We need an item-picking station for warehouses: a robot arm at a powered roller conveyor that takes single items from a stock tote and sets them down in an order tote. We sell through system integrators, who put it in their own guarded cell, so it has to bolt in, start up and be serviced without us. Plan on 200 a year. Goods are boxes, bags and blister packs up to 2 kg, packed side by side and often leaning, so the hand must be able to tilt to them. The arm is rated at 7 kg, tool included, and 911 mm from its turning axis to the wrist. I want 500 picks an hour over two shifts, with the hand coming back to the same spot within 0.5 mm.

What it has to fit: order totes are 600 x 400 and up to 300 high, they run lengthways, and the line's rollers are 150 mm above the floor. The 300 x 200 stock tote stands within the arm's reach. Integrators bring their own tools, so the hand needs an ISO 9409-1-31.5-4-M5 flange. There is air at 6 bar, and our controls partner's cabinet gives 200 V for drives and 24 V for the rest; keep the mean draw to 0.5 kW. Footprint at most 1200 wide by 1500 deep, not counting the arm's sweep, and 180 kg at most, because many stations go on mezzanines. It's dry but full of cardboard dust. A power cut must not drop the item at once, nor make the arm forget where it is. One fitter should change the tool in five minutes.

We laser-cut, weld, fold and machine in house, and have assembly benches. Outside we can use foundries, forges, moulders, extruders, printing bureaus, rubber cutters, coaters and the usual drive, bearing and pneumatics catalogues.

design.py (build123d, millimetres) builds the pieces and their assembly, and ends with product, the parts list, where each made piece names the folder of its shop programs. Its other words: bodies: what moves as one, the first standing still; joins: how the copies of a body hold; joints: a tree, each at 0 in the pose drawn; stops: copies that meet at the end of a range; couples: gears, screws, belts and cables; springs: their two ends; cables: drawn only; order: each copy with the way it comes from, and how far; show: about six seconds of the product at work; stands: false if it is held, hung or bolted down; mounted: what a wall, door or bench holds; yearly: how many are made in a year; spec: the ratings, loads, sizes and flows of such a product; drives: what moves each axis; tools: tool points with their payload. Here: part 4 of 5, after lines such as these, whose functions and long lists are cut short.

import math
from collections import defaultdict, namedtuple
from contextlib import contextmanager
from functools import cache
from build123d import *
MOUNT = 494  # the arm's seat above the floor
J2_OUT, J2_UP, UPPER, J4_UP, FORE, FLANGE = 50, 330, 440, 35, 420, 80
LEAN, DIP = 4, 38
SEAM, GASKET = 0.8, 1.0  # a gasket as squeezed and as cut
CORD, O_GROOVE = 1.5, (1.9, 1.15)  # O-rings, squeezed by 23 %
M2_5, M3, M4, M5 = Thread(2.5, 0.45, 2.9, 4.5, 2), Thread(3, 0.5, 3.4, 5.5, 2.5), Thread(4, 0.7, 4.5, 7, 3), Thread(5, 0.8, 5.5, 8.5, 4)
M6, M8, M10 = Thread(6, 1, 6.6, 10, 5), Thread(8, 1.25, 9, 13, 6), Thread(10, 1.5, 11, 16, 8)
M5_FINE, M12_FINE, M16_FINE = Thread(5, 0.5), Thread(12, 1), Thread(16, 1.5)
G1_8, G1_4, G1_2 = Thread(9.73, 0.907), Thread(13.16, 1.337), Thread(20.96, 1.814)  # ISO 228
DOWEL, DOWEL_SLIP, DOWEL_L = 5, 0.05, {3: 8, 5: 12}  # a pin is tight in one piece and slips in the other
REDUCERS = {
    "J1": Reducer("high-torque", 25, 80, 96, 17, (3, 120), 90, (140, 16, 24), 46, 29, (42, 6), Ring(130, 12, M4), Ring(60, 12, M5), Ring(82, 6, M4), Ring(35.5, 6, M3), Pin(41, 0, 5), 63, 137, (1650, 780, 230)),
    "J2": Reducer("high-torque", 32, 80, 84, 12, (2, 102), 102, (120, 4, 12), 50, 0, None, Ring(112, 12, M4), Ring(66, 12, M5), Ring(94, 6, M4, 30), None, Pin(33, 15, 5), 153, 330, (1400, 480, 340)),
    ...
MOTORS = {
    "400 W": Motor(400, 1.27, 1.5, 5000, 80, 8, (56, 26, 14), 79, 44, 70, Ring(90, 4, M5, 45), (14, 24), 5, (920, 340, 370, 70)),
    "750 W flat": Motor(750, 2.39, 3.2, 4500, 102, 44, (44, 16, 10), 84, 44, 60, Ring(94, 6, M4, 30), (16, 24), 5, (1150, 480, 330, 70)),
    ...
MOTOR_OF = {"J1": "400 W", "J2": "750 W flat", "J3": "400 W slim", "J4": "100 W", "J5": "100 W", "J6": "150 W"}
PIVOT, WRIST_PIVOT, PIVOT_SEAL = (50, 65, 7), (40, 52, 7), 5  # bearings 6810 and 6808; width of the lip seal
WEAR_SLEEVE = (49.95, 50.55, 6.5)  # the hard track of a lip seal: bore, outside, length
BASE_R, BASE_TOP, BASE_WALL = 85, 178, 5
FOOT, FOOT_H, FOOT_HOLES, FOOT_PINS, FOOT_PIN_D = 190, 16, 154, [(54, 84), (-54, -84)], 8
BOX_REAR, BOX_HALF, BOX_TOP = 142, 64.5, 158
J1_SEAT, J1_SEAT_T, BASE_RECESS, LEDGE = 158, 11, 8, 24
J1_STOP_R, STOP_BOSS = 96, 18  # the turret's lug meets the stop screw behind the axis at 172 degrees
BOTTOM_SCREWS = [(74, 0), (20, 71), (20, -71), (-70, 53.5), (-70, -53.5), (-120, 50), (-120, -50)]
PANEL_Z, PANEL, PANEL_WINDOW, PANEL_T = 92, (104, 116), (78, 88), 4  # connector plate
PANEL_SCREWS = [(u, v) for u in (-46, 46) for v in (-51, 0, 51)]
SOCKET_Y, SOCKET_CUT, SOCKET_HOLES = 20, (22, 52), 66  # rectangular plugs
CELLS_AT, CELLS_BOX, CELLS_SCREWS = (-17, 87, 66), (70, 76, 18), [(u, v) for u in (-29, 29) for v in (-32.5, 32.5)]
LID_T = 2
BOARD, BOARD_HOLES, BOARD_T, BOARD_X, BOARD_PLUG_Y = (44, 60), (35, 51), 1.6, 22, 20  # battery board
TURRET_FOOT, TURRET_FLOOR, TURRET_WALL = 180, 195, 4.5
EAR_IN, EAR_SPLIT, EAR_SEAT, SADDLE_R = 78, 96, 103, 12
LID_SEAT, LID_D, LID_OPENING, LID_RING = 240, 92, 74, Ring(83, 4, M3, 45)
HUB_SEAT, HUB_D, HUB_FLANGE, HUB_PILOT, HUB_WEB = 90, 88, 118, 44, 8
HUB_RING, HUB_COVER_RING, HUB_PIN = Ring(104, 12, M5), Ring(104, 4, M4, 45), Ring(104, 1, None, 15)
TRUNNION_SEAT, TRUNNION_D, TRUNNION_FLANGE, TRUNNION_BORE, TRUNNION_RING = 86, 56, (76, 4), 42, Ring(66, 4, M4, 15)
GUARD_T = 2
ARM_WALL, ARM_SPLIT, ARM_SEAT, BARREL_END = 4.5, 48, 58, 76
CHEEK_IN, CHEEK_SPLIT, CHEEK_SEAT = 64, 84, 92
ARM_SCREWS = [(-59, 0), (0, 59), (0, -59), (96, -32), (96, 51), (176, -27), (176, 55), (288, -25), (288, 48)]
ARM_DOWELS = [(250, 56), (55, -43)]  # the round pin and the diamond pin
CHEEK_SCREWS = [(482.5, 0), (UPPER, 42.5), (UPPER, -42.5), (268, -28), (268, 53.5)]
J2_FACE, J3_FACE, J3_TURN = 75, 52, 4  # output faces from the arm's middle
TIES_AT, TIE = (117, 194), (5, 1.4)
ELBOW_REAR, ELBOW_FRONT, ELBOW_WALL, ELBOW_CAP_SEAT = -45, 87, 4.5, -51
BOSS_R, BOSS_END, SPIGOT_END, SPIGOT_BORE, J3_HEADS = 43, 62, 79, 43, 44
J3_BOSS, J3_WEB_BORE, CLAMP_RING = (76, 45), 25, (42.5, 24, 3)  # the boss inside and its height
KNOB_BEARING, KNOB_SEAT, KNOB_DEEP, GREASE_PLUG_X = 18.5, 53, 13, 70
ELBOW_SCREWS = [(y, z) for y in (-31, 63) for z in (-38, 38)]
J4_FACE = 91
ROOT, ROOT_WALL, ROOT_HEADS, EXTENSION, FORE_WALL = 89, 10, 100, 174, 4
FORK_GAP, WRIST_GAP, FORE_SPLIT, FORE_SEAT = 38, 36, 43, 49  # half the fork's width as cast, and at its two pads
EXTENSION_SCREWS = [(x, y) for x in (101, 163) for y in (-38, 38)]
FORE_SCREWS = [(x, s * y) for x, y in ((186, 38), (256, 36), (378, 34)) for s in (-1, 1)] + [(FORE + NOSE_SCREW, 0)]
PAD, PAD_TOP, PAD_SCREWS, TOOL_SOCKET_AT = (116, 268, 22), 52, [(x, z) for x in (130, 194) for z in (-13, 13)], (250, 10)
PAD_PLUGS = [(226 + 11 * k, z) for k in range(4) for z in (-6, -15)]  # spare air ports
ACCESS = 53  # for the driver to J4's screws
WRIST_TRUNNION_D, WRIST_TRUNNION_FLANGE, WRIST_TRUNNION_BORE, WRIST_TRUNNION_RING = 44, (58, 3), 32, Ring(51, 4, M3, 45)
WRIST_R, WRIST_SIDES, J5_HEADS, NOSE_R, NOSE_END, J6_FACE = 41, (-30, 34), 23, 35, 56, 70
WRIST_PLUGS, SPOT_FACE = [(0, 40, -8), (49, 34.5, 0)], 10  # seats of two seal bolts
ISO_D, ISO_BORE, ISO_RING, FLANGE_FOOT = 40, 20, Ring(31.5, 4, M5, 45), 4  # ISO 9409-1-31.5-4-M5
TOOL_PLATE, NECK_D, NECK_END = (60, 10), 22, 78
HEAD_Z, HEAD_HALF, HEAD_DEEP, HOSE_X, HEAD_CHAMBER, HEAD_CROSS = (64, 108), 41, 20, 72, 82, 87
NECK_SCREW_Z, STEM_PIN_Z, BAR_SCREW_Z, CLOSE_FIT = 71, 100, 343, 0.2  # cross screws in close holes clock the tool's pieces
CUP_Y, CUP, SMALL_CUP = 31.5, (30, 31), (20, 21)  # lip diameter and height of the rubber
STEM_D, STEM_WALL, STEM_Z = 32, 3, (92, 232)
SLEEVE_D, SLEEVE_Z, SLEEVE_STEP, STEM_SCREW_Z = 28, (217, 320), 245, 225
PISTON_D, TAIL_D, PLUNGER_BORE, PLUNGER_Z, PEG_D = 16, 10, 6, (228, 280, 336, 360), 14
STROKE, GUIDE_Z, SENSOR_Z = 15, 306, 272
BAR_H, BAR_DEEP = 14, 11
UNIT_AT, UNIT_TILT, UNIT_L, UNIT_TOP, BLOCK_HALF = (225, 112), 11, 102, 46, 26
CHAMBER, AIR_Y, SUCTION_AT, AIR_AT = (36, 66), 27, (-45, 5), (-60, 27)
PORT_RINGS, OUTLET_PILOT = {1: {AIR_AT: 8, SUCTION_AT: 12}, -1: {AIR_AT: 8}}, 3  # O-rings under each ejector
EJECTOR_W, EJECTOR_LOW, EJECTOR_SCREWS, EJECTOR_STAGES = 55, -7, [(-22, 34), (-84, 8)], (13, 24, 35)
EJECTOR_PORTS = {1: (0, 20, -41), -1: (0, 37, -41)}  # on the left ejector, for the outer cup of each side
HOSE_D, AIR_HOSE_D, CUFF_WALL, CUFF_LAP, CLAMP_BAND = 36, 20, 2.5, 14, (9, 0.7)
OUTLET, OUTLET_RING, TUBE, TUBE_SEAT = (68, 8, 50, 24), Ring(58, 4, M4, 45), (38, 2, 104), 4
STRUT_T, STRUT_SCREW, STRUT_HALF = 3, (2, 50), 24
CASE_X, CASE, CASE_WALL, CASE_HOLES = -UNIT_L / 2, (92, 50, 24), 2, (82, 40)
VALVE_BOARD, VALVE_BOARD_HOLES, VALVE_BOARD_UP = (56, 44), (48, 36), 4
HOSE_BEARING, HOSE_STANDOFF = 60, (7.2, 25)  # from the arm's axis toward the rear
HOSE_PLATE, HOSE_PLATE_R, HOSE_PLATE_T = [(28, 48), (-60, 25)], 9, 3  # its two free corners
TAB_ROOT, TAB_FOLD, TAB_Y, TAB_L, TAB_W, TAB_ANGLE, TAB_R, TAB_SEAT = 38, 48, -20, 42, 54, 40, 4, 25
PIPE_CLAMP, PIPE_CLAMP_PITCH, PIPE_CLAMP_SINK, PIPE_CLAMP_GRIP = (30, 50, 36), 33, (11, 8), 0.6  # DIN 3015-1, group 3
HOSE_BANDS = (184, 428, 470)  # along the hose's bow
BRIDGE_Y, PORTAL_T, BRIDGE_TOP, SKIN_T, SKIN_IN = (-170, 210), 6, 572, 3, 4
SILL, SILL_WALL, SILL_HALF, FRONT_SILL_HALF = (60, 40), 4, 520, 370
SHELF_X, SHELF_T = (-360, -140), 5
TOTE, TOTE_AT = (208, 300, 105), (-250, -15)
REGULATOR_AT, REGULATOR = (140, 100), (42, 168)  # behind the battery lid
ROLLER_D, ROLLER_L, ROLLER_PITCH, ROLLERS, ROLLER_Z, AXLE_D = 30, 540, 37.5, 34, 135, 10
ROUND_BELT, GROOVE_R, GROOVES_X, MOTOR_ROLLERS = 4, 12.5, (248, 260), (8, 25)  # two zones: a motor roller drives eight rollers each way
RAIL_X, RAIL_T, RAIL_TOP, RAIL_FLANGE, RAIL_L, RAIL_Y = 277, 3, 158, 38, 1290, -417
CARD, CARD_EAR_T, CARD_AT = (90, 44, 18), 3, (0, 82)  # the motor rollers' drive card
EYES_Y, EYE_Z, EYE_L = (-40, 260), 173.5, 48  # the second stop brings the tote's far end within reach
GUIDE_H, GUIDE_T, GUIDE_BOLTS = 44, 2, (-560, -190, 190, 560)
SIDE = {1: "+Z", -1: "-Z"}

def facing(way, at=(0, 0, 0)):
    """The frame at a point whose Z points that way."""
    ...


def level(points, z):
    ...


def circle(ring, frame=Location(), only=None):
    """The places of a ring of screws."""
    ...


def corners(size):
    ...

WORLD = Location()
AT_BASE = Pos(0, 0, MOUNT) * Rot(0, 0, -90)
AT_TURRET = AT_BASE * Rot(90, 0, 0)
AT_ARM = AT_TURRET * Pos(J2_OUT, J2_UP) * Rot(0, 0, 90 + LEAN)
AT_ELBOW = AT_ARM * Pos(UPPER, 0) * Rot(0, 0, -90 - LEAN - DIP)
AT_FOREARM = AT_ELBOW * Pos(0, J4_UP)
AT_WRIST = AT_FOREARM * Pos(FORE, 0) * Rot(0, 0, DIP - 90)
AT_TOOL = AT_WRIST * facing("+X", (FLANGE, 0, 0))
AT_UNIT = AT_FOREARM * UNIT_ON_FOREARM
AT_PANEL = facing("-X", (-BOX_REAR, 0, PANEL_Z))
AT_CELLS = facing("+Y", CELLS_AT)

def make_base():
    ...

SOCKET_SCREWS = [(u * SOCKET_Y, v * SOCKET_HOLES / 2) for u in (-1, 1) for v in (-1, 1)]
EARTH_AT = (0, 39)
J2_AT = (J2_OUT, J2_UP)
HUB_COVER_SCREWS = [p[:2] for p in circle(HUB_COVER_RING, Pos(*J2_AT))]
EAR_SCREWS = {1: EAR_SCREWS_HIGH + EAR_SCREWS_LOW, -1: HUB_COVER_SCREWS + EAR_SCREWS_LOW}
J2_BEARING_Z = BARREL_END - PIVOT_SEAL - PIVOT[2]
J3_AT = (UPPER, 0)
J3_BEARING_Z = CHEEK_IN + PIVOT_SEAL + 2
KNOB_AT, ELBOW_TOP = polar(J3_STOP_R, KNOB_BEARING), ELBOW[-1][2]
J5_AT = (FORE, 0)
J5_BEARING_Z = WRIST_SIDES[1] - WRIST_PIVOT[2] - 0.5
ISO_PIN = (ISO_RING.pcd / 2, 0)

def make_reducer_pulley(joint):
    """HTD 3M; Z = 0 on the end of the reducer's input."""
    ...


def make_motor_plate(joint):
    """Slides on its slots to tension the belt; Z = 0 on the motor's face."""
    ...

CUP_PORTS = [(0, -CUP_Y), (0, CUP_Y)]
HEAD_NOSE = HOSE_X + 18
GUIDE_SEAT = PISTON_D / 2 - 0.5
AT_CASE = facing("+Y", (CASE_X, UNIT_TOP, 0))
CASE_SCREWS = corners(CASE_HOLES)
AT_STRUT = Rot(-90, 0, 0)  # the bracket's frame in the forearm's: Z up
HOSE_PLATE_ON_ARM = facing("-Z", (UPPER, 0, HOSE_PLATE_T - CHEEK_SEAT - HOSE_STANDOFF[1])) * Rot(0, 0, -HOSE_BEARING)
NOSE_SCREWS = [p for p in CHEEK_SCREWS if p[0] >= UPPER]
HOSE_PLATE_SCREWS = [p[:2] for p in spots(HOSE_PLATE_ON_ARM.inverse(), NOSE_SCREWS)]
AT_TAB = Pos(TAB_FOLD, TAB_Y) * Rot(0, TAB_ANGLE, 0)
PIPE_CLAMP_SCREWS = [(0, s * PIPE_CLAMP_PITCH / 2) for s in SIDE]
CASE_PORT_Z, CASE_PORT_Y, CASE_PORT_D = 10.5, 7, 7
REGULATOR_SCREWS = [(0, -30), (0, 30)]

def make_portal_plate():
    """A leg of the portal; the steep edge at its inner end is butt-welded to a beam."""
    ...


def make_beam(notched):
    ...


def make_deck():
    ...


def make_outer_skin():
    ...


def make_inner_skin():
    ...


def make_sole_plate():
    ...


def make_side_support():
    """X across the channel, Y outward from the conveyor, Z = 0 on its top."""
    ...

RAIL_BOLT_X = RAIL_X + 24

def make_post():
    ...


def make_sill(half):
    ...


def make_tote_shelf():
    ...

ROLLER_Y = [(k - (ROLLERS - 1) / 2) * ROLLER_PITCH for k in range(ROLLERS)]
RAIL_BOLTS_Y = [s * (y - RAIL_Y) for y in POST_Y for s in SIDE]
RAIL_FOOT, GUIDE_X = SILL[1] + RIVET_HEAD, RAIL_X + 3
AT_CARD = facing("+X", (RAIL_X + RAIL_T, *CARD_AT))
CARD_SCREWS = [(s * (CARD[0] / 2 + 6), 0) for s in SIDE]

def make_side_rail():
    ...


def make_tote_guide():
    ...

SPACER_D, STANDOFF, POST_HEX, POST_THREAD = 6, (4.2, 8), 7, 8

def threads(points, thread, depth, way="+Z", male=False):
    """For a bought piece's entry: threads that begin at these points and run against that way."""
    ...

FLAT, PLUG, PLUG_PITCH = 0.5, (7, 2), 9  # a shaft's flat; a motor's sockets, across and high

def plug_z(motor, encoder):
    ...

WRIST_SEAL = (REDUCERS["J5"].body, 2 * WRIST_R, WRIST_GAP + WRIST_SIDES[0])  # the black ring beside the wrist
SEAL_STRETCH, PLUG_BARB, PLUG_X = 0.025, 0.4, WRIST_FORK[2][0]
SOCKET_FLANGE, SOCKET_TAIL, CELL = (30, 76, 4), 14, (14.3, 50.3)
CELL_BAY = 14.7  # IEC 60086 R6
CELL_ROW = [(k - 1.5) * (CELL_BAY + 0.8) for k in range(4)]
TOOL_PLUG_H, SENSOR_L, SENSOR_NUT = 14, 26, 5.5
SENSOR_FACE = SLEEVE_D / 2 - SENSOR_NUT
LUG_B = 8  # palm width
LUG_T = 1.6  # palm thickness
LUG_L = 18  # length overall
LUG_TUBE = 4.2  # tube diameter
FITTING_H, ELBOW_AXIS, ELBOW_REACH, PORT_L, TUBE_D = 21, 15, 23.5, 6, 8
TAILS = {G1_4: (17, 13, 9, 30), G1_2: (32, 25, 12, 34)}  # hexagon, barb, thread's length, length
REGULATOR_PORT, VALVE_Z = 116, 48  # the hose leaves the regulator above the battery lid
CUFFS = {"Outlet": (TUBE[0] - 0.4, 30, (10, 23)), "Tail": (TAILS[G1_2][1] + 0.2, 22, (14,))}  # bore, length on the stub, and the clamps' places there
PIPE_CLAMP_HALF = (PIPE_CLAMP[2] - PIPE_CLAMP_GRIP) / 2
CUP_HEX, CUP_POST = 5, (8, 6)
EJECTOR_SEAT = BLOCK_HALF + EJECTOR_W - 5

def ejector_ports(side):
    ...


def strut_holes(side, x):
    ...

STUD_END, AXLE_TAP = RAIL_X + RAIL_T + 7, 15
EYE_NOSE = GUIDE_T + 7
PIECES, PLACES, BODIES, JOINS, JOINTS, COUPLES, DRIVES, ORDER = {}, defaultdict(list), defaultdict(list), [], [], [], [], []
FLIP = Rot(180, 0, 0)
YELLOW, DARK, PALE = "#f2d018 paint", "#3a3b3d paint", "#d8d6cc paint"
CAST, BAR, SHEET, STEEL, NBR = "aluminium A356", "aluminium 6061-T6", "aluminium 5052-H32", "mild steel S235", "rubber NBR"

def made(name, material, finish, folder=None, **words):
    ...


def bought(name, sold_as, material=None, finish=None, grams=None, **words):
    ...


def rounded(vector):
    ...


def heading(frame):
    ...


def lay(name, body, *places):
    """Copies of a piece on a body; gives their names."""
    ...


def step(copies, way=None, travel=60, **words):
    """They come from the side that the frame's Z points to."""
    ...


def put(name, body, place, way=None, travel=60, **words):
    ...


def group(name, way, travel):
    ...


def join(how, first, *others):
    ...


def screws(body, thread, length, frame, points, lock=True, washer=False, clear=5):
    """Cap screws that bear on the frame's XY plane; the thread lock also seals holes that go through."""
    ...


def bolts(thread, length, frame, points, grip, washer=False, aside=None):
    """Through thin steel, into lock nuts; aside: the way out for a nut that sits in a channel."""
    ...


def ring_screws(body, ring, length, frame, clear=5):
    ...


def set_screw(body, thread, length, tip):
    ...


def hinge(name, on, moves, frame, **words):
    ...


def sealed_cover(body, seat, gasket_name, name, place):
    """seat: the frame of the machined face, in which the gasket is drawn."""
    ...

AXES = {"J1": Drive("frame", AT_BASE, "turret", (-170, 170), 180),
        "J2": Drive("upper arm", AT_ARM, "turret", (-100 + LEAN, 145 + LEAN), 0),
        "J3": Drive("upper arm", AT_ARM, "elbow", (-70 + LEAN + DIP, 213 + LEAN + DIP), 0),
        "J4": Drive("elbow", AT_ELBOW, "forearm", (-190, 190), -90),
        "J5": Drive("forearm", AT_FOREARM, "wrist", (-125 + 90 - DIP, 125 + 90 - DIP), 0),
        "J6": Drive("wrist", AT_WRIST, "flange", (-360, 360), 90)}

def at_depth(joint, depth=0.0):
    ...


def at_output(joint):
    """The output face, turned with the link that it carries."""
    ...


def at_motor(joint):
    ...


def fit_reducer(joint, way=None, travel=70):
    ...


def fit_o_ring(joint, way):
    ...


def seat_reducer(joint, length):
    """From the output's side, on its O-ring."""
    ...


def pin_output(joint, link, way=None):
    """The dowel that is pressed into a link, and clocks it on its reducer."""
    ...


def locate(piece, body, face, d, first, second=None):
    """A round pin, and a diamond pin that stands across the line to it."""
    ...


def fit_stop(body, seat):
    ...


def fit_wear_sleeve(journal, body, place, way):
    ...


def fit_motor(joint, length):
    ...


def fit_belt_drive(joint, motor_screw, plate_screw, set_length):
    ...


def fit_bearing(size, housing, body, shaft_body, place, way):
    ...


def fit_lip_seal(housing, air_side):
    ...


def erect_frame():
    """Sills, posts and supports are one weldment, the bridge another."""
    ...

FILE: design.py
def erect_conveyor(hands):
    def rail(hand):
        put(made("Side rail", STEEL, "zinc steel"), "frame", hand, hand * facing("+X"), 20)
        screws("frame", M8, 25, hand * Pos(0, 0, RAIL_FOOT + RAIL_T), [(RAIL_BOLT_X, y) for y in RAIL_BOLTS_Y], washer=True)

    def roller(k, way, fixed, tube, sold_as, grams, ends):
        at, name = Pos(0, RAIL_Y + ROLLER_Y[k], ROLLER_Z), f"roller {k + 1}"
        parts = lay(bought(fixed, sold_as, "steel", "zinc steel", grams, threads=ends), "frame", at) + lay(bought(tube, sold_as, "steel", "zinc steel", 480), name, at)
        step(parts, way, 40)
        hinge(name, "frame", name, at * facing("+X"))
        tubes[k] = parts[1]
        return parts

    sizes, tubes, outward = f"{ROLLER_D} x {ROLLER_L}, two belt grooves", {}, {1: "+X", -1: "-X"}
    idlers = [k for k in range(ROLLERS) if k not in MOTOR_ROLLERS]
    rail(hands[1])
    for k in MOTOR_ROLLERS:
        ends = [t for s in SIDE for t in threads([(s * STUD_END, 0, 0)], M8, 9, outward[s], male=True)]
        parts = roller(k, facing("+X"), "Motor roller stator", "Motor roller tube", f"motor roller 24 V 20 W with gearbox and Hall encoder, {sizes}", 850, ends)
        DRIVES.append({"joint": f"roller {k + 1}", "by": parts, "rated": 0.5, "peak": 1.2, "speed": 1500, "brake": False})
    rail(hands[0])
    for k in idlers:
        ends = [t for s in SIDE for t in threads([(s * RAIL_X, 0, 0)], M6, AXLE_TAP, outward[s])]
        roller(k, WORLD, "Roller axle", "Roller tube", f"conveyor roller {sizes}, axle {AXLE_D} tapped M6", 340, ends)
    for s in SIDE:
        web = facing(outward[s], (s * (RAIL_X + RAIL_T), RAIL_Y, ROLLER_Z))
        step(lay(bought("Axle nut", "ISO4035 M8"), "frame", *[web * Pos(ROLLER_Y[k], 0) for k in MOTOR_ROLLERS]), web, 15)
        screws("frame", M6, 14, web, [(ROLLER_Y[k], 0) for k in idlers], clear=RAIL_FLANGE)
    for k in idlers:
        driver = k + (1 if k < min(MOTOR_ROLLERS, key=lambda m: abs(m - k)) else -1)
        name, first = bought("Round belt", f"round drive belt {ROUND_BELT} mm, endless, 140 long", "polyurethane rubber, 83 Shore A", "green", 2.1, flexible=True), min(k, driver)
        belt = put(name, "frame", Pos(GROOVES_X[first % 2], RAIL_Y + ROLLER_Y[first], ROLLER_Z), in_place="wound")  # endless: stretched over each roller as that goes in
        COUPLES.append({"follows": f"roller {k + 1}", "drive": f"roller {driver + 1}", "between": [tubes[k], tubes[driver]], "belt": belt})
    for hand in hands:
        put(made("Tote guide", STEEL, "zinc steel"), "frame", hand, WORLD, 20)
        bolts(M6, 14, hand * Pos(0, 0, RAIL_TOP + GUIDE_T), [(RAIL_BOLT_X, y) for y in GUIDE_BOLTS], GUIDE_T + RAIL_T)
    seats = [hands[0] * facing("+X", (GUIDE_X + GUIDE_T, y, EYE_Z)) for y in EYES_Y]
    name = bought("Photo-eye", "diffuse photoelectric sensor M12, range 400 mm, 24 V, PNP", "brass", "nickel", 25, threads=threads([(0, 0, 0)], M12_FINE, EYE_NOSE, male=True))
    step(lay(name, "frame", *seats), seats[0], 40)  # one goes in between the guide and a post
    step(lay(bought("Photo-eye nut", "ISO4035 M12x1"), "frame", *[seat * Pos(0, 0, -GUIDE_T) * FLIP for seat in seats]), seats[0] * FLIP, 15)
    card = hands[0] * AT_CARD
    put(bought("Drive card", "two-zone motor roller controller 24 V 5 A, with two sensor inputs and fuse, in a closed case", "aluminium and ABS", "black plastic", 70), "frame", card, card, 40)
    bolts(M4, 12, card * Pos(0, 0, CARD_EAR_T), CARD_SCREWS, CARD_EAR_T + RAIL_T)


AT_LUG = AT_BASE * AT_PANEL * Pos(*EARTH_AT, SEAM) * FLIP * Rot(0, 0, 90)


def build_base():
    locate("Deck-1", "frame", AT_BASE, FOOT_PIN_D, *FOOT_PINS)
    with group("base", AT_BASE, 120):
        put(made("Base", CAST, DARK), "frame", AT_BASE)
        seat_reducer("J1", 16)
        fit_belt_drive("J1", 14, 14, 5)
        fit_stop("frame", AT_BASE * Pos(-J1_STOP_R, 0, BASE_TOP))
        panel = AT_BASE * AT_PANEL
        top = panel * Pos(0, 0, SEAM + PANEL_T)
        put(made("Connector gasket", NBR, "black rubber"), "frame", panel * Pos(0, 0, (SEAM - GASKET) / 2), panel)
        with group("connector plate", panel, 60):
            put(made("Connector plate", SHEET, DARK), "frame", panel * Pos(0, 0, SEAM))
            screws("frame", M4, 12, top, [EARTH_AT], washer=True)
            put(bought("Earth lug", "bare ring terminal 2.5 mm2, M4", "copper, tinned", "tin", 1.2), "frame", AT_LUG, AT_LUG, 12)
            put(bought("Lock nut M4", "ISO10511 M4"), "frame", AT_LUG * Pos(0, 0, LUG_T), AT_LUG, 12)
        screws("frame", M4, 12, top, PANEL_SCREWS)
        for name, rating, s in (("Power socket", "400 V 10 A", 1), ("Signal socket", "50 V 5 A", -1)):
            put(bought(name, f"rectangular panel socket, 27 poles, {rating}, keyed, with flange seal", "zinc and polycarbonate", "grey paint", 85), "frame", top * Pos(s * SOCKET_Y, 0), top, 30)
        screws("frame", M4, 8, top * Pos(0, 0, SOCKET_FLANGE[2]), SOCKET_SCREWS)
        cells, sold_as = AT_BASE * AT_CELLS * Pos(0, 0, SEAM), "battery holder with sealed, screwed lid, 4 x AA, 6 V"
        put(made("Battery gasket", NBR, "black rubber"), "frame", cells * Pos(0, 0, -(SEAM + GASKET) / 2), cells)
        put(bought("Battery case", sold_as, "ABS", "black plastic", 34), "frame", cells, cells)
        step(lay(bought("Cell", "CELL AA"), "frame", *[cells * facing("+X" if k % 2 else "-X", ((-1) ** k * CELL[1] / 2, y, CELLS_BOX[2] - CELL_BAY + CELL[0] / 2)) for k, y in enumerate(CELL_ROW)]), cells, 30)
        put(bought("Battery lid", sold_as, "ABS", "black plastic", 10), "frame", cells * Pos(0, 0, CELLS_BOX[2]), cells)
        screws("frame", M3, 25, cells * Pos(0, 0, CELLS_BOX[2] + LID_T), CELLS_SCREWS, lock=False)
        under = AT_BASE * Pos(0, 0, BASE_RECESS - SEAM - LID_T)
        put(made("Bottom gasket", NBR, "black rubber"), "frame", under * Pos(0, 0, LID_T + (SEAM - GASKET) / 2), under * FLIP)
        with group("bottom", under * FLIP, 60):
            plate = put(made("Bottom plate", SHEET, "aluminium"), "frame", under)
            posts = lay(bought("Stand-off", "STANDOFF M3x8"), "frame", *[under * Pos(BOARD_X + x, y) for x, y in corners(BOARD_HOLES)])
            step(posts, under * FLIP, 15)
            join("press", plate, *posts)
            board = under * Pos(BOARD_X, 0, STANDOFF[1])
            put(made("Battery board", "FR4", "green"), "frame", board, board)
            screws("frame", M3, 8, board * Pos(0, 0, BOARD_T), corners(BOARD_HOLES))
        screws("frame", M4, 10, under * FLIP, BOTTOM_SCREWS)
    screws("frame", M10, 30, AT_BASE * Pos(0, 0, FOOT_H), corners((FOOT_HOLES, FOOT_HOLES)), washer=True)


def build_turret():
    with group("turret", AT_BASE, 60):
        pin_output("J1", put(made("Turret", CAST, YELLOW), "turret", AT_TURRET))
        locate("Turret-1", "turret", AT_TURRET * facing("-Z", (*J2_AT, -HUB_SEAT)), DOWEL, *circle(HUB_PIN))
    floor, lid = AT_BASE * Pos(0, 0, TURRET_FLOOR), AT_BASE * Pos(0, 0, LID_SEAT)
    put(made("J1 cable guard", BAR, "aluminium"), "turret", floor, floor, 140)
    ring_screws("turret", REDUCERS["J1"].carrying, 25, floor * Pos(0, 0, GUARD_T))
    sealed_cover("turret", lid, "Lid gasket", made("Turret lid", SHEET, YELLOW), lid * Pos(0, 0, SEAM))
    screws("turret", M3, 8, lid * Pos(0, 0, SEAM + LID_T), circle(LID_RING))


def build_upper_arm():
    drive_side = AT_ARM * FLIP
    with group("upper arm", AT_BASE, 200):  # to change the J2 motor or reducer, this group is lifted out of the ears again
        arm = put(made("Upper arm", CAST, YELLOW), "upper arm", AT_ARM)
        seat_reducer("J2", 16)
        fit_motor("J2", 50)
        seat_reducer("J3", 12)
        fit_belt_drive("J3", 10, 12, 5)
        with group("elbow", AT_ARM, 40):
            elbow = put(made("Elbow housing", CAST, YELLOW), "elbow", AT_ELBOW)
            pin_output("J3", elbow)
            fit_wear_sleeve(elbow, "elbow", AT_ELBOW * Pos(0, 0, BOSS_END), AT_ELBOW)
            fit_stop("elbow", AT_ELBOW * facing("-Z", (*KNOB_AT, -KNOB_SEAT)))
            set_screw("elbow", M6, 6, AT_ELBOW * facing("+Y", (GREASE_PLUG_X, ELBOW_TOP - 6, 0)))
        heads = AT_ELBOW * Pos(0, 0, -J3_HEADS)
        put(made("J3 clamp ring", STEEL, "zinc steel"), "elbow", heads, heads, 130)
        ring_screws("elbow", REDUCERS["J3"].carrying, 20, heads * Pos(0, 0, CLAMP_RING[2]))
        locate(arm, "upper arm", AT_ARM * Pos(0, 0, ARM_SPLIT), DOWEL, *ARM_DOWELS)
        with group("cable side", AT_ARM, 60):
            side = put(made("Upper arm cable side", CAST, YELLOW), "upper arm", AT_ARM)
            fit_bearing(PIVOT, side, "upper arm", "turret", AT_ARM * Pos(0, 0, J2_BEARING_Z), AT_ARM)
            fit_lip_seal(side, AT_ARM * Pos(0, 0, BARREL_END))
            fit_bearing(PIVOT, side, "upper arm", "elbow", AT_ARM * Pos(*J3_AT, J3_BEARING_Z), drive_side)
            fit_lip_seal(side, AT_ARM * Pos(*J3_AT, CHEEK_IN) * FLIP)
        # The halves' joint, the hub's seat and the trunnions' are closed with flange sealant, which is not drawn
        screws("upper arm", M5, 20, AT_ARM * Pos(0, 0, ARM_SEAT), ARM_SCREWS)
    hub = at_output("J2")
    with group("J2 hub", hub, 40):
        pin_output("J2", put(made("J2 hub", BAR, "aluminium"), "turret", hub))
    ring_screws("turret", REDUCERS["J2"].carrying, 16, hub * Pos(0, 0, HUB_WEB))
    ring_screws("turret", HUB_RING, 16, hub * Pos(0, 0, EAR_SPLIT + SEAM - J2_FACE))
    seat = AT_TURRET * Pos(*J2_AT, TRUNNION_SEAT)
    with group("J2 trunnion", seat, 45):
        trunnion = put(made("J2 trunnion", "steel C45", "blackened steel"), "turret", seat)
        fit_wear_sleeve(trunnion, "turret", AT_TURRET * Pos(*J2_AT, EAR_IN - WEAR_SLEEVE[2]), seat * FLIP)
    ring_screws("turret", TRUNNION_RING, 12, seat * Pos(0, 0, TRUNNION_FLANGE[1]))


def build_forearm():
    seat_reducer("J4", 12)
    fit_belt_drive("J4", 10, 12, 5)
    ahead, floor = at_depth("J4"), at_depth("J4", J4_FACE - ROOT_HEADS)
    with group("forearm", ahead, 30):
        forearm = put(made("Forearm", CAST, YELLOW), "forearm", AT_FOREARM)
        pin_output("J4", forearm)
        for x, z in PAD_PLUGS:
            set_screw("forearm", M5, 5, AT_FOREARM * facing("+Y", (x, PAD_TOP - 5, z)))
    put(made("J4 cable guard", BAR, "aluminium"), "forearm", floor, ahead, 450)
    ring_screws("forearm", REDUCERS["J4"].carrying, 20, floor * Pos(0, 0, GUARD_T))
    name = bought("Access plug", f"hole plug {ACCESS} mm, flat head, snap-in", "LDPE", "#f2d018 plastic", 4)
    join("snap", forearm, put(name, "forearm", AT_FOREARM * facing("+X", (PLUG_X, 0, 0)), ahead, 130))
    socket, sold_as = AT_FOREARM * facing("+Y", (TOOL_SOCKET_AT[0], PAD_TOP, TOOL_SOCKET_AT[1])) * Rot(0, 0, -90), "circular connector M12 A, 8 pins, {}, 30 V, 2 A"
    mouth = [(0, 0, 4)], M12_FINE
    put(bought("Tool socket", sold_as.format("panel socket"), "brass", "nickel", 20, threads=threads([(0, 0, 0)], M16_FINE, 10, male=True) + threads(*mouth, 9)), "forearm", socket, socket, 20)
    put(bought("Tool plug", sold_as.format("angled plug"), "polyurethane", "black plastic", 16, threads=threads(*mouth, 8, male=True)), "forearm", socket, socket, 20)


def build_wrist():
    ahead, j5, j6 = at_depth("J4"), REDUCERS["J5"], REDUCERS["J6"]
    name = bought("Wrist seal", "face seal ring {} x {}, {} wide as fitted, NBR".format(*WRIST_SEAL), "rubber", "black rubber", 18)
    seal = put(name, "forearm", AT_FOREARM * Pos(*J5_AT, -WRIST_GAP), ahead, 100)
    with group("wrist", ahead, 110):
        wrist = put(made("Wrist body", CAST, YELLOW), "wrist", AT_WRIST)
        fit_bearing(WRIST_PIVOT, wrist, "wrist", "forearm", AT_WRIST * Pos(0, 0, J5_BEARING_Z), AT_WRIST)
        step(lay(bought("Seal bolt M5x6", "ISO4017 M5x6", finish="zinc steel"), "wrist", *[AT_WRIST * facing("+Y", p) for p in WRIST_PLUGS]), AT_WRIST * facing("+Y"), 12)
    fit_reducer("J5", at_depth("J5") * FLIP, 30)
    join("press", "J5 reducer housing-1", seal)
    ring_screws("forearm", j5.fixing, 10, at_depth("J5", j5.rear) * FLIP)
    pin_output("J5", wrist, AT_WRIST)
    ring_screws("wrist", j5.carrying, 10, AT_WRIST * Pos(0, 0, -J5_HEADS))
    seat = AT_FOREARM * Pos(*J5_AT, FORE_SPLIT)
    put(made("J5 trunnion", "steel C45", "blackened steel"), "forearm", seat, seat, 30)
    ring_screws("forearm", WRIST_TRUNNION_RING, 8, seat * Pos(0, 0, WRIST_TRUNNION_FLANGE[1]))
    fit_belt_drive("J5", 8, 10, 5)
    face = at_depth("J6")
    fit_o_ring("J6", face)
    with group("J6 unit", face, 110):
        fit_reducer("J6")
        fit_motor("J6", 8)
    ring_screws("wrist", j6.fixing, 16, at_depth("J6", j6.flange[1]))
    with group("flange", face, 60):  # both dowels are pressed in on an anvil, so that no force goes through J6's bearing
        flange = put(made("Tool flange", "steel C45", "blackened steel"), "flange", face)
        join("press", flange, put(bought("Dowel 5x12", "ISO2338 5x12"), "flange", AT_TOOL * Pos(*ISO_PIN, -6), AT_TOOL, 20))
        pin_output("J6", flange)
    ring_screws("flange", j6.carrying, 10, face * Pos(0, 0, FLANGE_FOOT), clear=40)


def close_covers():
    for side, hand in ((1, "cable"), (-1, "drive")):
        def outward(frame, z):
            return frame * facing(SIDE[side], (0, 0, side * z))
        def seen(points):
            return [(x, side * y) for x, y in points]
        sealed_cover("turret", outward(AT_TURRET, EAR_SPLIT), f"Turret {hand} gasket", made(f"Turret {hand} cover", CAST, YELLOW), AT_TURRET)
        screws("turret", M4, 16, outward(AT_TURRET, EAR_SEAT), seen(p for p in EAR_SCREWS[side] if p not in HUB_COVER_SCREWS))
        if side < 0:
            screws("turret", M4, 12, outward(AT_TURRET, EAR_SEAT), seen(HUB_COVER_SCREWS))
        put(made("Cheek gasket", NBR, "black rubber"), "upper arm", AT_ARM * Pos(0, 0, side * (CHEEK_SPLIT + SEAM / 2) - GASKET / 2), outward(AT_ARM, 0))
        put(made(f"Cheek {hand} cover", CAST, YELLOW), "upper arm", AT_ARM, outward(AT_ARM, 0))
        screws("upper arm", M4, 14, outward(AT_ARM, CHEEK_SEAT), seen(p for p in CHEEK_SCREWS if side > 0 or p not in NOSE_SCREWS))  # the others come with the hose bracket
        for name, holes in (("Extension", EXTENSION_SCREWS), ("Forearm", FORE_SCREWS)):
            sealed_cover("forearm", outward(AT_FOREARM, FORE_SPLIT), f"{name} gasket", made(f"{name} cover", CAST, YELLOW), outward(AT_FOREARM, 0))
            screws("forearm", M4, 12, outward(AT_FOREARM, FORE_SEAT), holes)
    rear = AT_ELBOW * facing("-X", (ELBOW_REAR, 0, 0))
    sealed_cover("elbow", rear, "Elbow gasket", made("Elbow cover", CAST, YELLOW), AT_ELBOW)
    screws("elbow", M4, 12, rear * Pos(0, 0, ELBOW_REAR - ELBOW_CAP_SEAT), ELBOW_SCREWS)
    for name, x in zip(("Lower neck tie", "Upper neck tie"), TIES_AT):
        join("tie", put(bought(name, "cable tie 4.8 x 530, nylon, 220 N", "PA66", "black plastic", 4, flexible=True), "upper arm", AT_ARM, in_place="tied"), "Upper arm-1")


def fit_port(name, body, seat):
    """A fitting, screwed into its port."""
    sold_as, thread, reach, finish, grams = {
        "Push-in fitting": ("push-in pneumatic fitting G1/8, 8 mm tube, straight, 10 bar", G1_8, PORT_L, "nickel", 16),
        "Push-in elbow": ("push-in elbow G1/8, 8 mm tube, 10 bar", G1_8, PORT_L, "black plastic", 14),
        "Screw plug": ("screw plug DIN908 G1/8 with seal", G1_8, PORT_L, "zinc steel", 6),
        "Air hose tail": ("push-lock hose fitting G1/4, for self-gripping hose 13 mm, straight, 16 bar", G1_4, TAILS[G1_4][2], "nickel", 28),
        "Suction hose tail": ("hose barb fitting G1/2, hose 25 mm, straight, swivelling", G1_2, TAILS[G1_2][2], "black plastic", 45)}[name]
    return put(bought(name, sold_as, "brass", finish, grams, threads=threads([(0, 0, 0)], thread, reach, male=True)), body, seat, seat, reach + 4)


def fit_cuff(name, stub, body, tip):
    """An end of the wide hose, over a stub whose tip is at the frame."""
    bore, grip, clamps = CUFFS[name]
    across = bore + 2 * CUFF_WALL
    clamp = bought(f"{name} hose clamp", f"worm drive hose clamp {across - 10:.0f}-{across + 5:.0f}, {CLAMP_BAND[0]} wide, stainless", "stainless steel", "bright steel", 15)
    cuff = lay(bought(f"{name} cuff", f"screw-on hose cuff for a {HOSE_D} mm spiral hose, bore {bore:.0f}", "PVC rubber", "black rubber", 16), body, tip)
    rings = lay(clamp, body, *[tip * Pos(0, 0, -z) for z in clamps])
    with group(f"{name} cuff", tip, grip + 10):
        step(cuff)
        for ring in rings:
            step([ring], tip * FLIP, grip + 10)
    join("press", stub, *cuff)
    join("clamp", *cuff, *rings)


AT_REGULATOR = Pos(*REGULATOR_AT, MOUNT)
AIR_OUT, AIR_IN = AT_REGULATOR * facing("-Y", (0, -REGULATOR[0] / 2, REGULATOR_PORT)), AT_UNIT * facing("-X", (-UNIT_L, AIR_Y, 0))

def build_vacuum_unit():
    pad, front, lid = AT_FOREARM * AT_STRUT, AT_UNIT * facing("+X"), AT_UNIT * AT_CASE
    put(made("Vacuum bracket", SHEET, "black paint"), "forearm", pad, pad)
    screws("forearm", M5, 10, pad * Pos(0, 0, PAD_TOP + STRUT_T), PAD_SCREWS)
    with group("vacuum unit", lid, 80):
        put(made("Vacuum block", BAR, "aluminium"), "forearm", AT_UNIT)
        for side, hand in ((1, "Right"), (-1, "Left")):
            ends = threads(strut_holes(side, 0), M5, 11, "+X") + threads(strut_holes(side, -UNIT_L), M5, 11, "-X") + threads(ejector_ports(side), G1_8, 9, "+X")
            out = AT_UNIT * facing(SIDE[side], (0, 0, side * EJECTOR_SEAT))
            for p, d in PORT_RINGS[side].items():
                put(bought(f"O-ring {d}", f"ORING {d}x{CORD}"), "forearm", AT_UNIT * Pos(*p, side * (BLOCK_HALF + O_GROOVE[1] / 2)), out, 10)
            sold_as = f"multi-stage vacuum ejector, 6 bar, 300 l/min, with normally open 24 V 1.5 W valve, automatic blow-off, non-return valve, filter and PNP vacuum switch, {hand.lower()}-hand"
            put(bought(f"{hand} ejector", sold_as, "aluminium and POM", "#a9abad paint", 340, threads=ends), "forearm", AT_UNIT, out)
            screws("forearm", M4, 60, out, [(x, side * y) for x, y in EJECTOR_SCREWS])
        name = bought("Spacer M3x4", f"aluminium round spacer M3 x {VALVE_BOARD_UP}, plain, outside {SPACER_D}", "aluminium", "aluminium", 0.2)
        step(lay(name, "forearm", *[lid * Pos(*p) for p in corners(VALVE_BOARD_HOLES)]), lid, 20)
        put(made("Valve board", "FR4", "green"), "forearm", lid * Pos(0, 0, VALVE_BOARD_UP), lid)
        screws("forearm", M3, 10, lid * Pos(0, 0, VALVE_BOARD_UP + BOARD_T), corners(VALVE_BOARD_HOLES))
        case = put(made("Board case", "PA12", "#8d8f91 plastic"), "forearm", lid, lid)
        name = bought("Lead grommet", f"push-in cable grommet for a {CASE_PORT_D} mm hole, cable 3 to 4.5 mm, EPDM", "rubber", "black rubber", 0.3)
        for way, end in (("+X", CASE[0] / 2), ("-X", -CASE[0] / 2)):
            grommets = lay(name, "forearm", *[lid * facing(way, (end, s * CASE_PORT_Y, CASE_PORT_Z)) for s in SIDE])
            step(grommets, lid * facing(way), 6)
            join("press", case, *grommets)
        put(made("Case lid", SHEET, "aluminium"), "forearm", lid * Pos(0, 0, CASE[2]), lid)
        screws("forearm", M3, 35, lid * Pos(0, 0, CASE[2] + LID_T), CASE_SCREWS, lock=False)
        put(bought(f"O-ring {CHAMBER[0]}", f"ORING {CHAMBER[0]}x{CORD}"), "forearm", front * Pos(0, 0, -O_GROOVE[1] / 2), front, 10)
        outlet = put(made("Outlet flange", BAR, "black anodised aluminium"), "forearm", front, front, 30)
        ring_screws("forearm", OUTLET_RING, 16, front * Pos(0, 0, OUTLET[1]))
        join("glue", outlet, put(made("Outlet tube", BAR, "aluminium"), "forearm", front * Pos(0, 0, TUBE_SEAT), front, 30))
    for way, x in (("+X", STRUT_T), ("-X", -UNIT_L - STRUT_T)):
        screws("forearm", M5, 12, AT_UNIT * facing(way, (x, 0, 0)), [(STRUT_SCREW[0], s * STRUT_SCREW[1]) for s in SIDE])
    for port in EJECTOR_PORTS.values():
        fit_port("Push-in fitting", "forearm", AT_UNIT * facing("+X", port))
    fit_cuff("Outlet", "Outlet tube-1", "forearm", front * Pos(0, 0, TUBE_SEAT + TUBE[2]))
    fit_port("Air hose tail", "forearm", AIR_IN)
    r = REGULATOR[0] / 2
    ports = threads([(0, -r, REGULATOR_PORT)], G1_4, 11, "-Y") + threads([(0, r, REGULATOR_PORT)], G1_4, 11, "+Y")
    put(bought("Filter regulator", "filter regulator G1/4, 6 bar, with foot", "aluminium and polycarbonate", "#1f5fb0 plastic", 260, threads=ports), "frame", AT_REGULATOR, facing("+X"), 40)
    screws("frame", M5, 12, AT_REGULATOR * Pos(0, 0, 4), REGULATOR_SCREWS)
    fit_port("Air hose tail", "frame", AIR_OUT)
    fit_port("Air hose tail", "frame", AT_REGULATOR * facing("+Y", (0, r, REGULATOR_PORT)))  # for the works' air main


def on_tool(way, *at):
    return AT_TOOL * facing(way, at)


def build_tool():
    top, bottom = HEAD_Z
    put(made("Tool adapter", BAR, "aluminium"), "flange", AT_TOOL, AT_TOOL, 20)
    ring_screws("flange", ISO_RING, 16, AT_TOOL * Pos(0, 0, TOOL_PLATE[1]), clear=90)
    with group("tool", AT_TOOL, 30):  # built and leak-tested on the bench; one cross screw takes it off the arm
        head = put(made("Tool head", BAR, "black anodised aluminium"), "flange", AT_TOOL)
        tail = fit_port("Suction hose tail", "flange", on_tool("-Z", HOSE_X, 0, top))
        fit_cuff("Tail", tail, "flange", on_tool("-Z", HOSE_X, 0, top - TAILS[G1_2][3]))
        fit_port("Screw plug", "flange", on_tool("+X", HEAD_NOSE, 0, HEAD_CROSS))
        for x, y in CUP_PORTS:
            fit_port("Push-in elbow", "flange", on_tool("-Z", x, y, top) * Rot(0, 0, math.copysign(90, -y)))
            fit_port("Push-in fitting", "flange", on_tool("+Z", x, y, bottom))
        join("glue", head, put(made("Stem", BAR, "aluminium"), "flange", AT_TOOL, AT_TOOL, 30))
        screws("flange", M4, 8, on_tool("-X", -HEAD_DEEP, 0, STEM_PIN_Z), [(0, 0)])
        join("glue", "Stem-1", put(made("Guide sleeve", BAR, "hard anodised aluminium"), "flange", AT_TOOL, AT_TOOL, 30))
        screws("flange", M4, 10, on_tool("+X", STEM_D / 2, 0, STEM_SCREW_Z), [(0, 0)])
        seat = on_tool("-X", -SENSOR_FACE, 0, SENSOR_Z)
        put(bought("Stroke sensor", "inductive proximity switch M5, range 1.5 mm, 24 V, PNP", "stainless steel", "nickel", 5, threads=threads([(0, 0, SENSOR_NUT)], M5_FINE, SENSOR_NUT, male=True)), "flange", seat, seat, 15)
        put(made("Plunger spring", "stainless steel 304", "bright steel"), "flange", AT_TOOL * Pos(0, 0, SLEEVE_STEP), AT_TOOL, 90)
        put(made("Plunger", "stainless steel 303", "bright steel"), "cup bar", AT_TOOL, AT_TOOL, 110)
        guide = screws("cup bar", M3, 4, on_tool("+X", GUIDE_SEAT, 0, GUIDE_Z), [(0, 0)])
        put(made("Cup bar", BAR, "black anodised aluminium"), "cup bar", AT_TOOL, AT_TOOL, 40)
        screws("cup bar", M4, 8, on_tool("+X", BAR_DEEP, 0, BAR_SCREW_Z), [(0, 0)])
        for x, y in CUP_PORTS:
            fit_port("Push-in fitting", "cup bar", on_tool("-Z", x, y, PLUNGER_Z[2]))
        for name, size, newtons, colour, seats in (("Outer", CUP, 24, "#7fb52a rubber", level(CUP_PORTS, PLUNGER_Z[2] + BAR_H)), ("Middle", SMALL_CUP, 11, "black rubber", [(0, 0, PLUNGER_Z[3])])):
            sold_as = f"soft picking suction cup {size[0]} x {size[1]}, silicone bellows on a G1/8 stud, {newtons} N"
            for at in seats:
                fitting = lay(bought(f"{name} cup fitting", sold_as, "brass", "nickel", 12, threads=threads([(0, 0, 0)], G1_8, PORT_L, male=True)), "cup bar", AT_TOOL * Pos(*at))
                step(fitting + lay(bought(f"{name} suction cup", sold_as, "silicone rubber", colour, size[0] // 6, flexible=True), "cup bar", AT_TOOL * Pos(*at)), AT_TOOL, 15)
    screws("flange", M6, 25, on_tool("-X", -HEAD_DEEP, 0, NECK_SCREW_Z), [(0, 0)])
    JOINTS.append({"name": "cup stroke", "type": "slide", "on": "flange", "moves": "cup bar", "at": rounded(on_tool("+Z", 0, 0, GUIDE_Z).position), "axis": heading(AT_TOOL * FLIP), "range": [0, STROKE]})
    return guide


AT_HOSE_PLATE = AT_ARM * HOSE_PLATE_ON_ARM
AT_PIPE_CLAMP = AT_HOSE_PLATE * AT_TAB * Pos(TAB_SEAT, 0, HOSE_PLATE_T + PIPE_CLAMP_HALF)


def clamp_air_hose():
    """The clamp is shut on the hose at the bench; the bracket's three stand-offs find their seats in the notches of the cheek's cover."""
    plate, clamp, (d, length) = AT_HOSE_PLATE, AT_PIPE_CLAMP, HOSE_STANDOFF
    half = bought("Pipe clamp half", f"pipe clamp DIN 3015-1, group 3, smooth bore for a {AIR_HOSE_D} mm hose, one of two halves", "PP", "black plastic", 12)
    standoff = bought("Clinch stand-off", f"self-clinching stand-off, plain bore for M4, {length} long, for a {d} mm hole, hardened steel", "zinc steel", "zinc steel", 5)
    with group("hose clamp", plate, 40):
        put(half, "upper arm", clamp * FLIP * Pos(0, 0, -PIPE_CLAMP_HALF))
        screws("upper arm", M6, 40, clamp * Pos(0, 0, PIPE_CLAMP_HALF - PIPE_CLAMP_SINK[1]), PIPE_CLAMP_SCREWS, lock=False)
        put(half, "upper arm", clamp * Pos(0, 0, -PIPE_CLAMP_HALF), clamp * FLIP, 40)
        with group("hose bracket", clamp * FLIP, 20):
            bracket = put(made("Hose bracket", SHEET, "aluminium"), "upper arm", plate)
            feet = lay(standoff, "upper arm", *[plate * Pos(*p, HOSE_PLATE_T - length) for p in HOSE_PLATE_SCREWS])
            step(feet, plate, 30)
            join("press", bracket, *feet)  # their heads, which sink flush into the sheet, are not drawn
        step(lay("Lock nut M6", "upper arm", *[clamp * Pos(*p, -PIPE_CLAMP_HALF - HOSE_PLATE_T) * FLIP for p in PIPE_CLAMP_SCREWS]), clamp * FLIP, 15)
    screws("upper arm", M4, 40, plate * Pos(0, 0, HOSE_PLATE_T), HOSE_PLATE_SCREWS, washer=True)


FEET = erect_frame()
build_base()
build_turret()
build_upper_arm()
build_forearm()
build_wrist()
close_covers()
build_vacuum_unit()
GUIDE_SCREW = build_tool()
clamp_air_hose()
TOTE_PLACE = Pos(*TOTE_AT, BRIDGE_TOP + SHELF_T)
join("rests", put(bought("Tote", "stacking tote 300 x 200, PP", "PP", "#f0c814 plastic", 380, prop=True), "frame", TOTE_PLACE, facing("-X"), 120), "Tote shelf-1")


# ------------------------------------------------------------------ cables and hoses
LINKS = {"frame": AT_BASE, "turret": AT_TURRET, "upper arm": AT_ARM, "elbow": AT_ELBOW, "forearm": AT_FOREARM, "wrist": AT_WRIST, "flange": AT_TOOL, "cup bar": AT_TOOL}
X, Y, Z = Vector(1, 0, 0), Vector(0, 1, 0), Vector(0, 0, 1)
LEAD_PITCH = 4.7
# The harness crosses each joint on its axis: link, place, heading, and the way its rows lie as it stands.
# Its leads are loose, fine-stranded ETFE cores in slack braid, which bend past each other and do not twist as a sheathed cable does.
# It is tied at five places only, marked here, and hangs free between them, with a bow that gives the length which a joint's turn takes up.
HARNESS = [("frame", (0, 0, 100), Z, X),  # tied beside the J1 motor, before it rises
           ("turret", (0, 196, 0), Y, X), ("turret", (3, 219, 24), Z, X), ("turret", (8, 219, 68), Z, X),  # tied at the foot of the ear
           ("turret", (1, 254, 100), (0, 1, 0.25), X), ("turret", (27, 281, 104), (1, 0.3, 0), -Y), ("turret", (J2_OUT, 307, 105), Y, X), ("turret", (*J2_AT, 80), -Z, X),
           ("upper arm", (27, 0, 53), X, -Y), ("upper arm", (90, 30, 40), X, -Y), ("upper arm", (170, 6, 40), X, -Y),  # tied in the neck
           ("upper arm", (240, 8, 62), (1, 0, 0.5), -Y), ("upper arm", (312, -12, 93), (1, 0, 0.15), -Y), ("upper arm", (364, 24, 96), X, -Y),
           ("upper arm", (UPPER - 22, 0, 98), X, -Y), ("upper arm", (*J3_AT, 76), -Z, -Y),
           ("elbow", (0, 0, 54), -Z, (1, 0.8, 0)), ("elbow", (-20, 14, 24), (-0.65, 0.65, -0.45), (1, 1, 0)), ("elbow", (-26, 46, 10), (0.5, 1, -0.3), X),  # tied behind the elbow's cover
           ("elbow", (7, 48, 2), (1, -0.65, -0.15), (0, -1, 0.5)), ("elbow", (37, J4_UP, 0), X, (0, -1, 1)),
           ("forearm", (108, 0, 0), X, (0, -1, 1)), ("forearm", (150, -18, 4), X, -Y), ("forearm", (196, -4, 12), (1, 0.2, 0.25), -Y),
           ("forearm", (290, -12, 52), X, -Y),  # tied behind the J5 motor
           ("forearm", (328, 20, 51), X, -Y), ("forearm", (366, -16, 51), X, -Y), ("forearm", (FORE - 18, 0, 53), (1, 0.3, 0), -Y), ("forearm", (FORE - 4, 4, 38), -Z, (0.6, -0.8, 0))]
# For each motor: the last station that its leads pass, the places of its power and encoder leads in the rows, and the power lead's diameter
BRANCHES = {"J2": (8, (2, 0), (-2, 0), 5), "J3": (10, (1, -1), (-1, -1), 4.5), "J4": (16, (1, 1), (-1, 1), 4), "J5": (23, (0, 1), (0, -1), 4), "J6": (28, (1, 0), (-1, 0), 4)}
TOOL_BRANCH, ENCODER_LEAD, J1_LEAD, TOOL_LEAD = 23, 3.5, 4.5, 4


def station(link, at, way, frame=None):
    frame = frame or LINKS[link]
    return [link, rounded((frame * Pos(Vector(at))).position), rounded(((frame * Pos(Vector(way))).position - frame.position).normalized())]


def mouth(link, frame, out=0.0, sense=1):
    return station(link, (0, 0, out), (0, 0, sense), frame)


def cable(d, finish, *through):
    return {"d": d, "finish": finish, "through": list(through)}


def in_harness(last, row):
    def offset(at, way, across):
        v = Vector(way).cross(Vector(across)).normalized()
        return Vector(at) + (v.cross(Vector(way)).normalized() * row[0] + v * row[1]) * LEAD_PITCH
    return [station(link, offset(at, way, across), way) for link, at, way, across in HARNESS[:last + 1]]


SOCKET_BACK = SOCKET_TAIL - BOX_REAR - SEAM - PANEL_T


def from_socket(side, k):
    """Round the J1 motor; k counts a socket's leads from the top."""
    z = PANEL_Z + 10 - k * LEAD_PITCH
    return [station("frame", (SOCKET_BACK, side * SOCKET_Y, z), (1, side * 0.5, -0.3)), station("frame", (-80, side * 50, z - 16), (1, 0, -0.3)),
            station("frame", (-24, side * 35, z - 30), (1, -side * 0.8, 0))]


def motor_lead(joint, encoder):
    m, axis = MOTORS[MOTOR_OF[joint]], AXES[joint]
    socket = at_motor(joint) * Rot(0, 0, axis.sockets) * facing("+X", (m.shell / 2 + PLUG[1], 0, plug_z(m, encoder)))
    side = -1 if encoder else 1
    through = from_socket(side, 6 - list(AXES).index(joint))
    if joint == "J1":
        z = (AT_BASE.inverse() * socket).position.Z
        through[2:] = [station("frame", (-22, side * 40, z - 1), (1, -side * 0.3, 0)), station("frame", (-3, side * 19, z), (0, -side, 0))]
    else:
        through += in_harness(BRANCHES[joint][0], BRANCHES[joint][1 + encoder])
    if joint == "J2":
        z = (AT_ARM.inverse() * socket).position.Z
        through += [station("upper arm", (60, -side * 22, 56), (1, -side * 0.2, 0)), station("upper arm", (82, -side * 14, (z + 56) / 2), (0, side * 0.7, -1))]
    return cable(ENCODER_LEAD if encoder else BRANCHES[joint][3] if joint in BRANCHES else J1_LEAD, "grey rubber" if encoder else "orange rubber", *through, mouth(axis.holder, socket, 0, -1))


def on_case(at, way):
    return station("forearm", at, way, AT_UNIT * AT_CASE)


def in_cell(link, at, way):
    return station(link, at, way, WORLD)


def suction_lines(side):
    """The left ejector feeds both outer cups through the head; one line crosses under the outlet tube.
    Each is held by its two fittings alone, and hangs in a service loop for J5 and J6."""
    y = side * CUP_Y
    loop = {1: [station("forearm", (57, 2, -37), (0.75, -1, 0.25), AT_UNIT), station("forearm", (78, -34, 0), (0.3, -0.2, 1), AT_UNIT),
                station("forearm", (140, -32, 48), (1, 0.45, 0.5), AT_UNIT), station("flange", (134, 76, 90), (-1, 0.1, 0.25))],
            -1: [station("forearm", (118, 0, -34), (1, 0.3, -0.35), AT_UNIT), station("flange", (122, -110, 92), (-1, 0.3, 0.3))]}[side]
    return [cable(TUBE_D, "black rubber", mouth("forearm", AT_UNIT * facing("+X", EJECTOR_PORTS[side]), FITTING_H), *loop, station("flange", (0, y + side * ELBOW_REACH, HEAD_Z[0] - ELBOW_AXIS), (0, -side, 0))),
            cable(TUBE_D, "black rubber", station("flange", (0, y, HEAD_Z[1] + FITTING_H), Z), station("flange", (14, y, 220), Z), station("cup bar", (0, y, PLUNGER_Z[2] - FITTING_H), Z))]


def on_rail(at, way):
    return station("frame", at, way, Pos(0, RAIL_Y))


def card_lead(d, height, *through):
    """Along the rail's channel into the nearer end of the drive card; height counts from the card's middle."""
    end = math.copysign(1, through[-1][1][1] - RAIL_Y)
    return cable(d, "black rubber", *through, on_rail((RAIL_X + RAIL_T + 11, end * CARD[0] / 2, CARD_AT[1] + height), -end * Y))


def roller_lead(y):
    inward = math.copysign(1, -y)
    return card_lead(4.5, 13, on_rail((STUD_END, y, ROLLER_Z), X), on_rail((RAIL_X + 31, y + inward * 26, ROLLER_Z - 12), (0, inward, -0.4)))


def eye_lead(y):
    """It drops past the flange, and turns back toward the card."""
    tail, inward = GUIDE_X + GUIDE_T + EYE_L - EYE_NOSE, math.copysign(1, -y)
    drop = y - 60
    return card_lead(3, -13, on_rail((tail, y, EYE_Z), X), on_rail((tail + 17, y - 18, EYE_Z - 24), (0, -0.7, -1)), on_rail((RAIL_X + 30, drop - 30, CARD_AT[1] + 16), (-0.04, inward * 0.6 - 0.4, -0.1 - (inward > 0))))


def bow(start, end):
    """The curve of a hose between two stations."""
    a, b = Vector(start[1]), Vector(end[1])
    reach = 1.1 * (b - a).length / 3
    return Edge.make_bezier(a, a + Vector(start[2]) * reach, b - Vector(end[2]) * reach, b)


# The air hose is held at three places: the regulator, the clamp on the upper arm, and the vacuum block.
# Its bow beside the arm takes up J1 and J2. A loop behind the elbow takes up J3 and J4
AIR_HOSE = [in_cell("frame", (136, -130, 599), (0.75, -1, 0)),
            *[station("upper arm", (s * PIPE_CLAMP[0] / 2, 0, 0), X, AT_PIPE_CLAMP) for s in (-1, 1)],
            station("upper arm", (600, 214, 24), (1, -0.3, 0.5))]
AIR_BOW = bow(*AIR_HOSE[:2])
# The bands only ride on the hose, and tie it to nothing; they are listed with the frame
for along in HOSE_BANDS:
    at = Plane(AIR_BOW @ (along / AIR_BOW.length), z_dir=AIR_BOW % (along / AIR_BOW.length))
    put(bought("Hose band", "stainless steel cable tie 12 x 150, ball lock", "stainless steel", "bright steel", 3), "frame", at.location, in_place="tied")

TERMINAL_X = VALVE_BOARD[0] / 2
CABLES = [motor_lead(joint, encoder) for joint in AXES for encoder in (0, 1)] + [
    cable(TOOL_LEAD, "black rubber", *from_socket(-1, 0), *in_harness(TOOL_BRANCH, (0, 0)), station("forearm", (TOOL_SOCKET_AT[0], PAD_TOP - 10, TOOL_SOCKET_AT[1]), Y)),
    cable(3, "#7ca832 rubber", station("frame", (SOCKET_BACK, SOCKET_Y, PANEL_Z - 24), X), station("frame", (-118, 11, PANEL_Z - 12), (0, -0.5, 1)), station("frame", (-128, 2, PANEL_Z - 1), (-1, -0.2, 0)),
          station("frame", (LUG_L - LUG_B / 2, 0, LUG_TUBE / 2), -X, AT_LUG)),
    cable(3.5, "red rubber", mouth("frame", AT_BASE * AT_CELLS, SEAM, -1), station("frame", (-17, 72, 66), -Y), station("frame", (8, 44, 46), (0.6, -0.6, -0.5)), station("frame", (BOARD_X, BOARD_PLUG_Y, 22), -Z)),
    cable(3.5, "red rubber", station("frame", (BOARD_X, -BOARD_PLUG_Y, 22), Z), station("frame", (-4, -44, 38), (-1, -0.4, 0)), station("frame", (-80, -50, 42), (-1, 0, 0.2)), station("frame", (SOCKET_BACK, -SOCKET_Y, PANEL_Z - 23), (-1, 0.3, 0))),
    cable(TOOL_LEAD, "black rubber", station("forearm", (TOOL_SOCKET_AT[0], PAD_TOP + TOOL_PLUG_H, TOOL_SOCKET_AT[1] + 22), Z), on_case((90, -62, -62), (0, -0.3, 1)), on_case((92, -44, -12), (-0.2, 0.6, 0.8)),
          on_case((56, -CASE_PORT_Y, CASE_PORT_Z), -X), on_case((TERMINAL_X, -CASE_PORT_Y, CASE_PORT_Z), -X)),
    *[cable(3.5, "black rubber", on_case((-TERMINAL_X, s * CASE_PORT_Y, CASE_PORT_Z), -X), on_case((-50, s * CASE_PORT_Y, CASE_PORT_Z), -X), on_case((-68, s * 32, 9), s * Y),
            on_case((-44, s * (VALVE_Z + 9), 8), X), on_case((-14, s * (VALVE_Z + 9), 8), X)) for s in SIDE],
    cable(3, "black rubber", on_case((TERMINAL_X, CASE_PORT_Y, CASE_PORT_Z), X), on_case((56, CASE_PORT_Y, CASE_PORT_Z), X), on_case((196, -10, 21), (1, -0.15, 0.35)),
          station("flange", (64, 26, 100), (-0.8, -0.25, 0.6)), station("flange", (-14, 19, 170), (-0.5, -0.3, 1)), station("flange", (-52, 2, 250), (-0.2, 0, 1)),
          station("flange", (-SENSOR_FACE - SENSOR_L, 0, SENSOR_Z), X)),
    cable(HOSE_D, "#4a4c4f rubber", station("forearm", (TUBE_SEAT + TUBE[2] + 1, 0, 0), X, AT_UNIT), station("forearm", (TUBE_SEAT + TUBE[2] + CUFF_LAP, 0, 0), X, AT_UNIT),
          station("wrist", (-30, 108, 0), (1, 0.3, 0)), station("flange", (HOSE_X, 0, HEAD_Z[0] - TAILS[G1_2][3] - CUFF_LAP), Z), station("flange", (HOSE_X, 0, HEAD_Z[0] - TAILS[G1_2][3] - 1), Z)),
    cable(AIR_HOSE_D, "black rubber", mouth("frame", AIR_OUT, TAILS[G1_4][3]), *[in_cell(*point) for point in AIR_HOSE], mouth("forearm", AIR_IN, TAILS[G1_4][3], -1)),
    *[line for side in SIDE for line in suction_lines(side)],
    *[roller_lead(ROLLER_Y[k]) for k in MOTOR_ROLLERS], *[eye_lead(y) for y in EYES_Y]]


def pose(swing, reach, height):
    """The axes' values that put the cups, plumb, at a place round the base."""
    out, up, bent = reach - J2_OUT, height + PLUNGER_Z[3] + CUP_HEX + SMALL_CUP[1] + FLANGE - MOUNT - J2_UP, math.hypot(FORE, J4_UP)
    span = math.hypot(out, up)
    rise = math.atan2(up, out) + math.acos((UPPER ** 2 + span ** 2 - bent ** 2) / (2 * UPPER * span))
    slope = math.degrees(math.atan2(up - UPPER * math.sin(rise), out - UPPER * math.cos(rise)) - math.atan2(J4_UP, FORE))
    j2 = 90 + LEAN - math.degrees(rise)
    return {"J1": swing, "J2": round(j2, 1), "J3": round(slope + DIP + j2, 1), "J5": round(-slope - DIP, 1)}


if __name__ == "__main__":
    assembly = Compound(children=[
        *[at * make_side_support() for at in PLACES["Side support"]],  # Side support
        *[at * make_post() for at in PLACES["Post"]],  # Post
        *[at * make_sill(SILL_HALF) for at in PLACES["Sill"]],  # Sill
        *[at * make_sill(FRONT_SILL_HALF) for at in PLACES["Front sill"]],  # Front sill
        *[at * make_side_rail() for at in PLACES["Side rail"]],  # Side rail
        *[at * make_tote_guide() for at in PLACES["Tote guide"]],  # Tote guide
        *[at * make_deck() for at in PLACES["Deck"]],  # Deck
        *[at * make_beam(False) for at in PLACES["Front beam"]],  # Front beam
        *[at * make_portal_plate() for at in PLACES["Portal plate"]],  # Portal plate
        *[at * make_beam(True) for at in PLACES["Rear beam"]],  # Rear beam
        *[at * make_outer_skin() for at in PLACES["Outer skin"]],  # Outer skin
        *[at * make_inner_skin() for at in PLACES["Inner skin"]],  # Inner skin
        *[at * make_sole_plate() for at in PLACES["Sole plate"]],  # Sole plate
        *[at * make_tote_shelf() for at in PLACES["Tote shelf"]],  # Tote shelf
        *[at * make_base() for at in PLACES["Base"]],  # Base
        *[at * make_reducer_pulley("J1") for at in PLACES["Pulley 60T 9 mm"]],  # Pulley 60T 9 mm
        *[at * make_motor_plate("J1") for at in PLACES["J1 motor plate"]],  # J1 motor plate
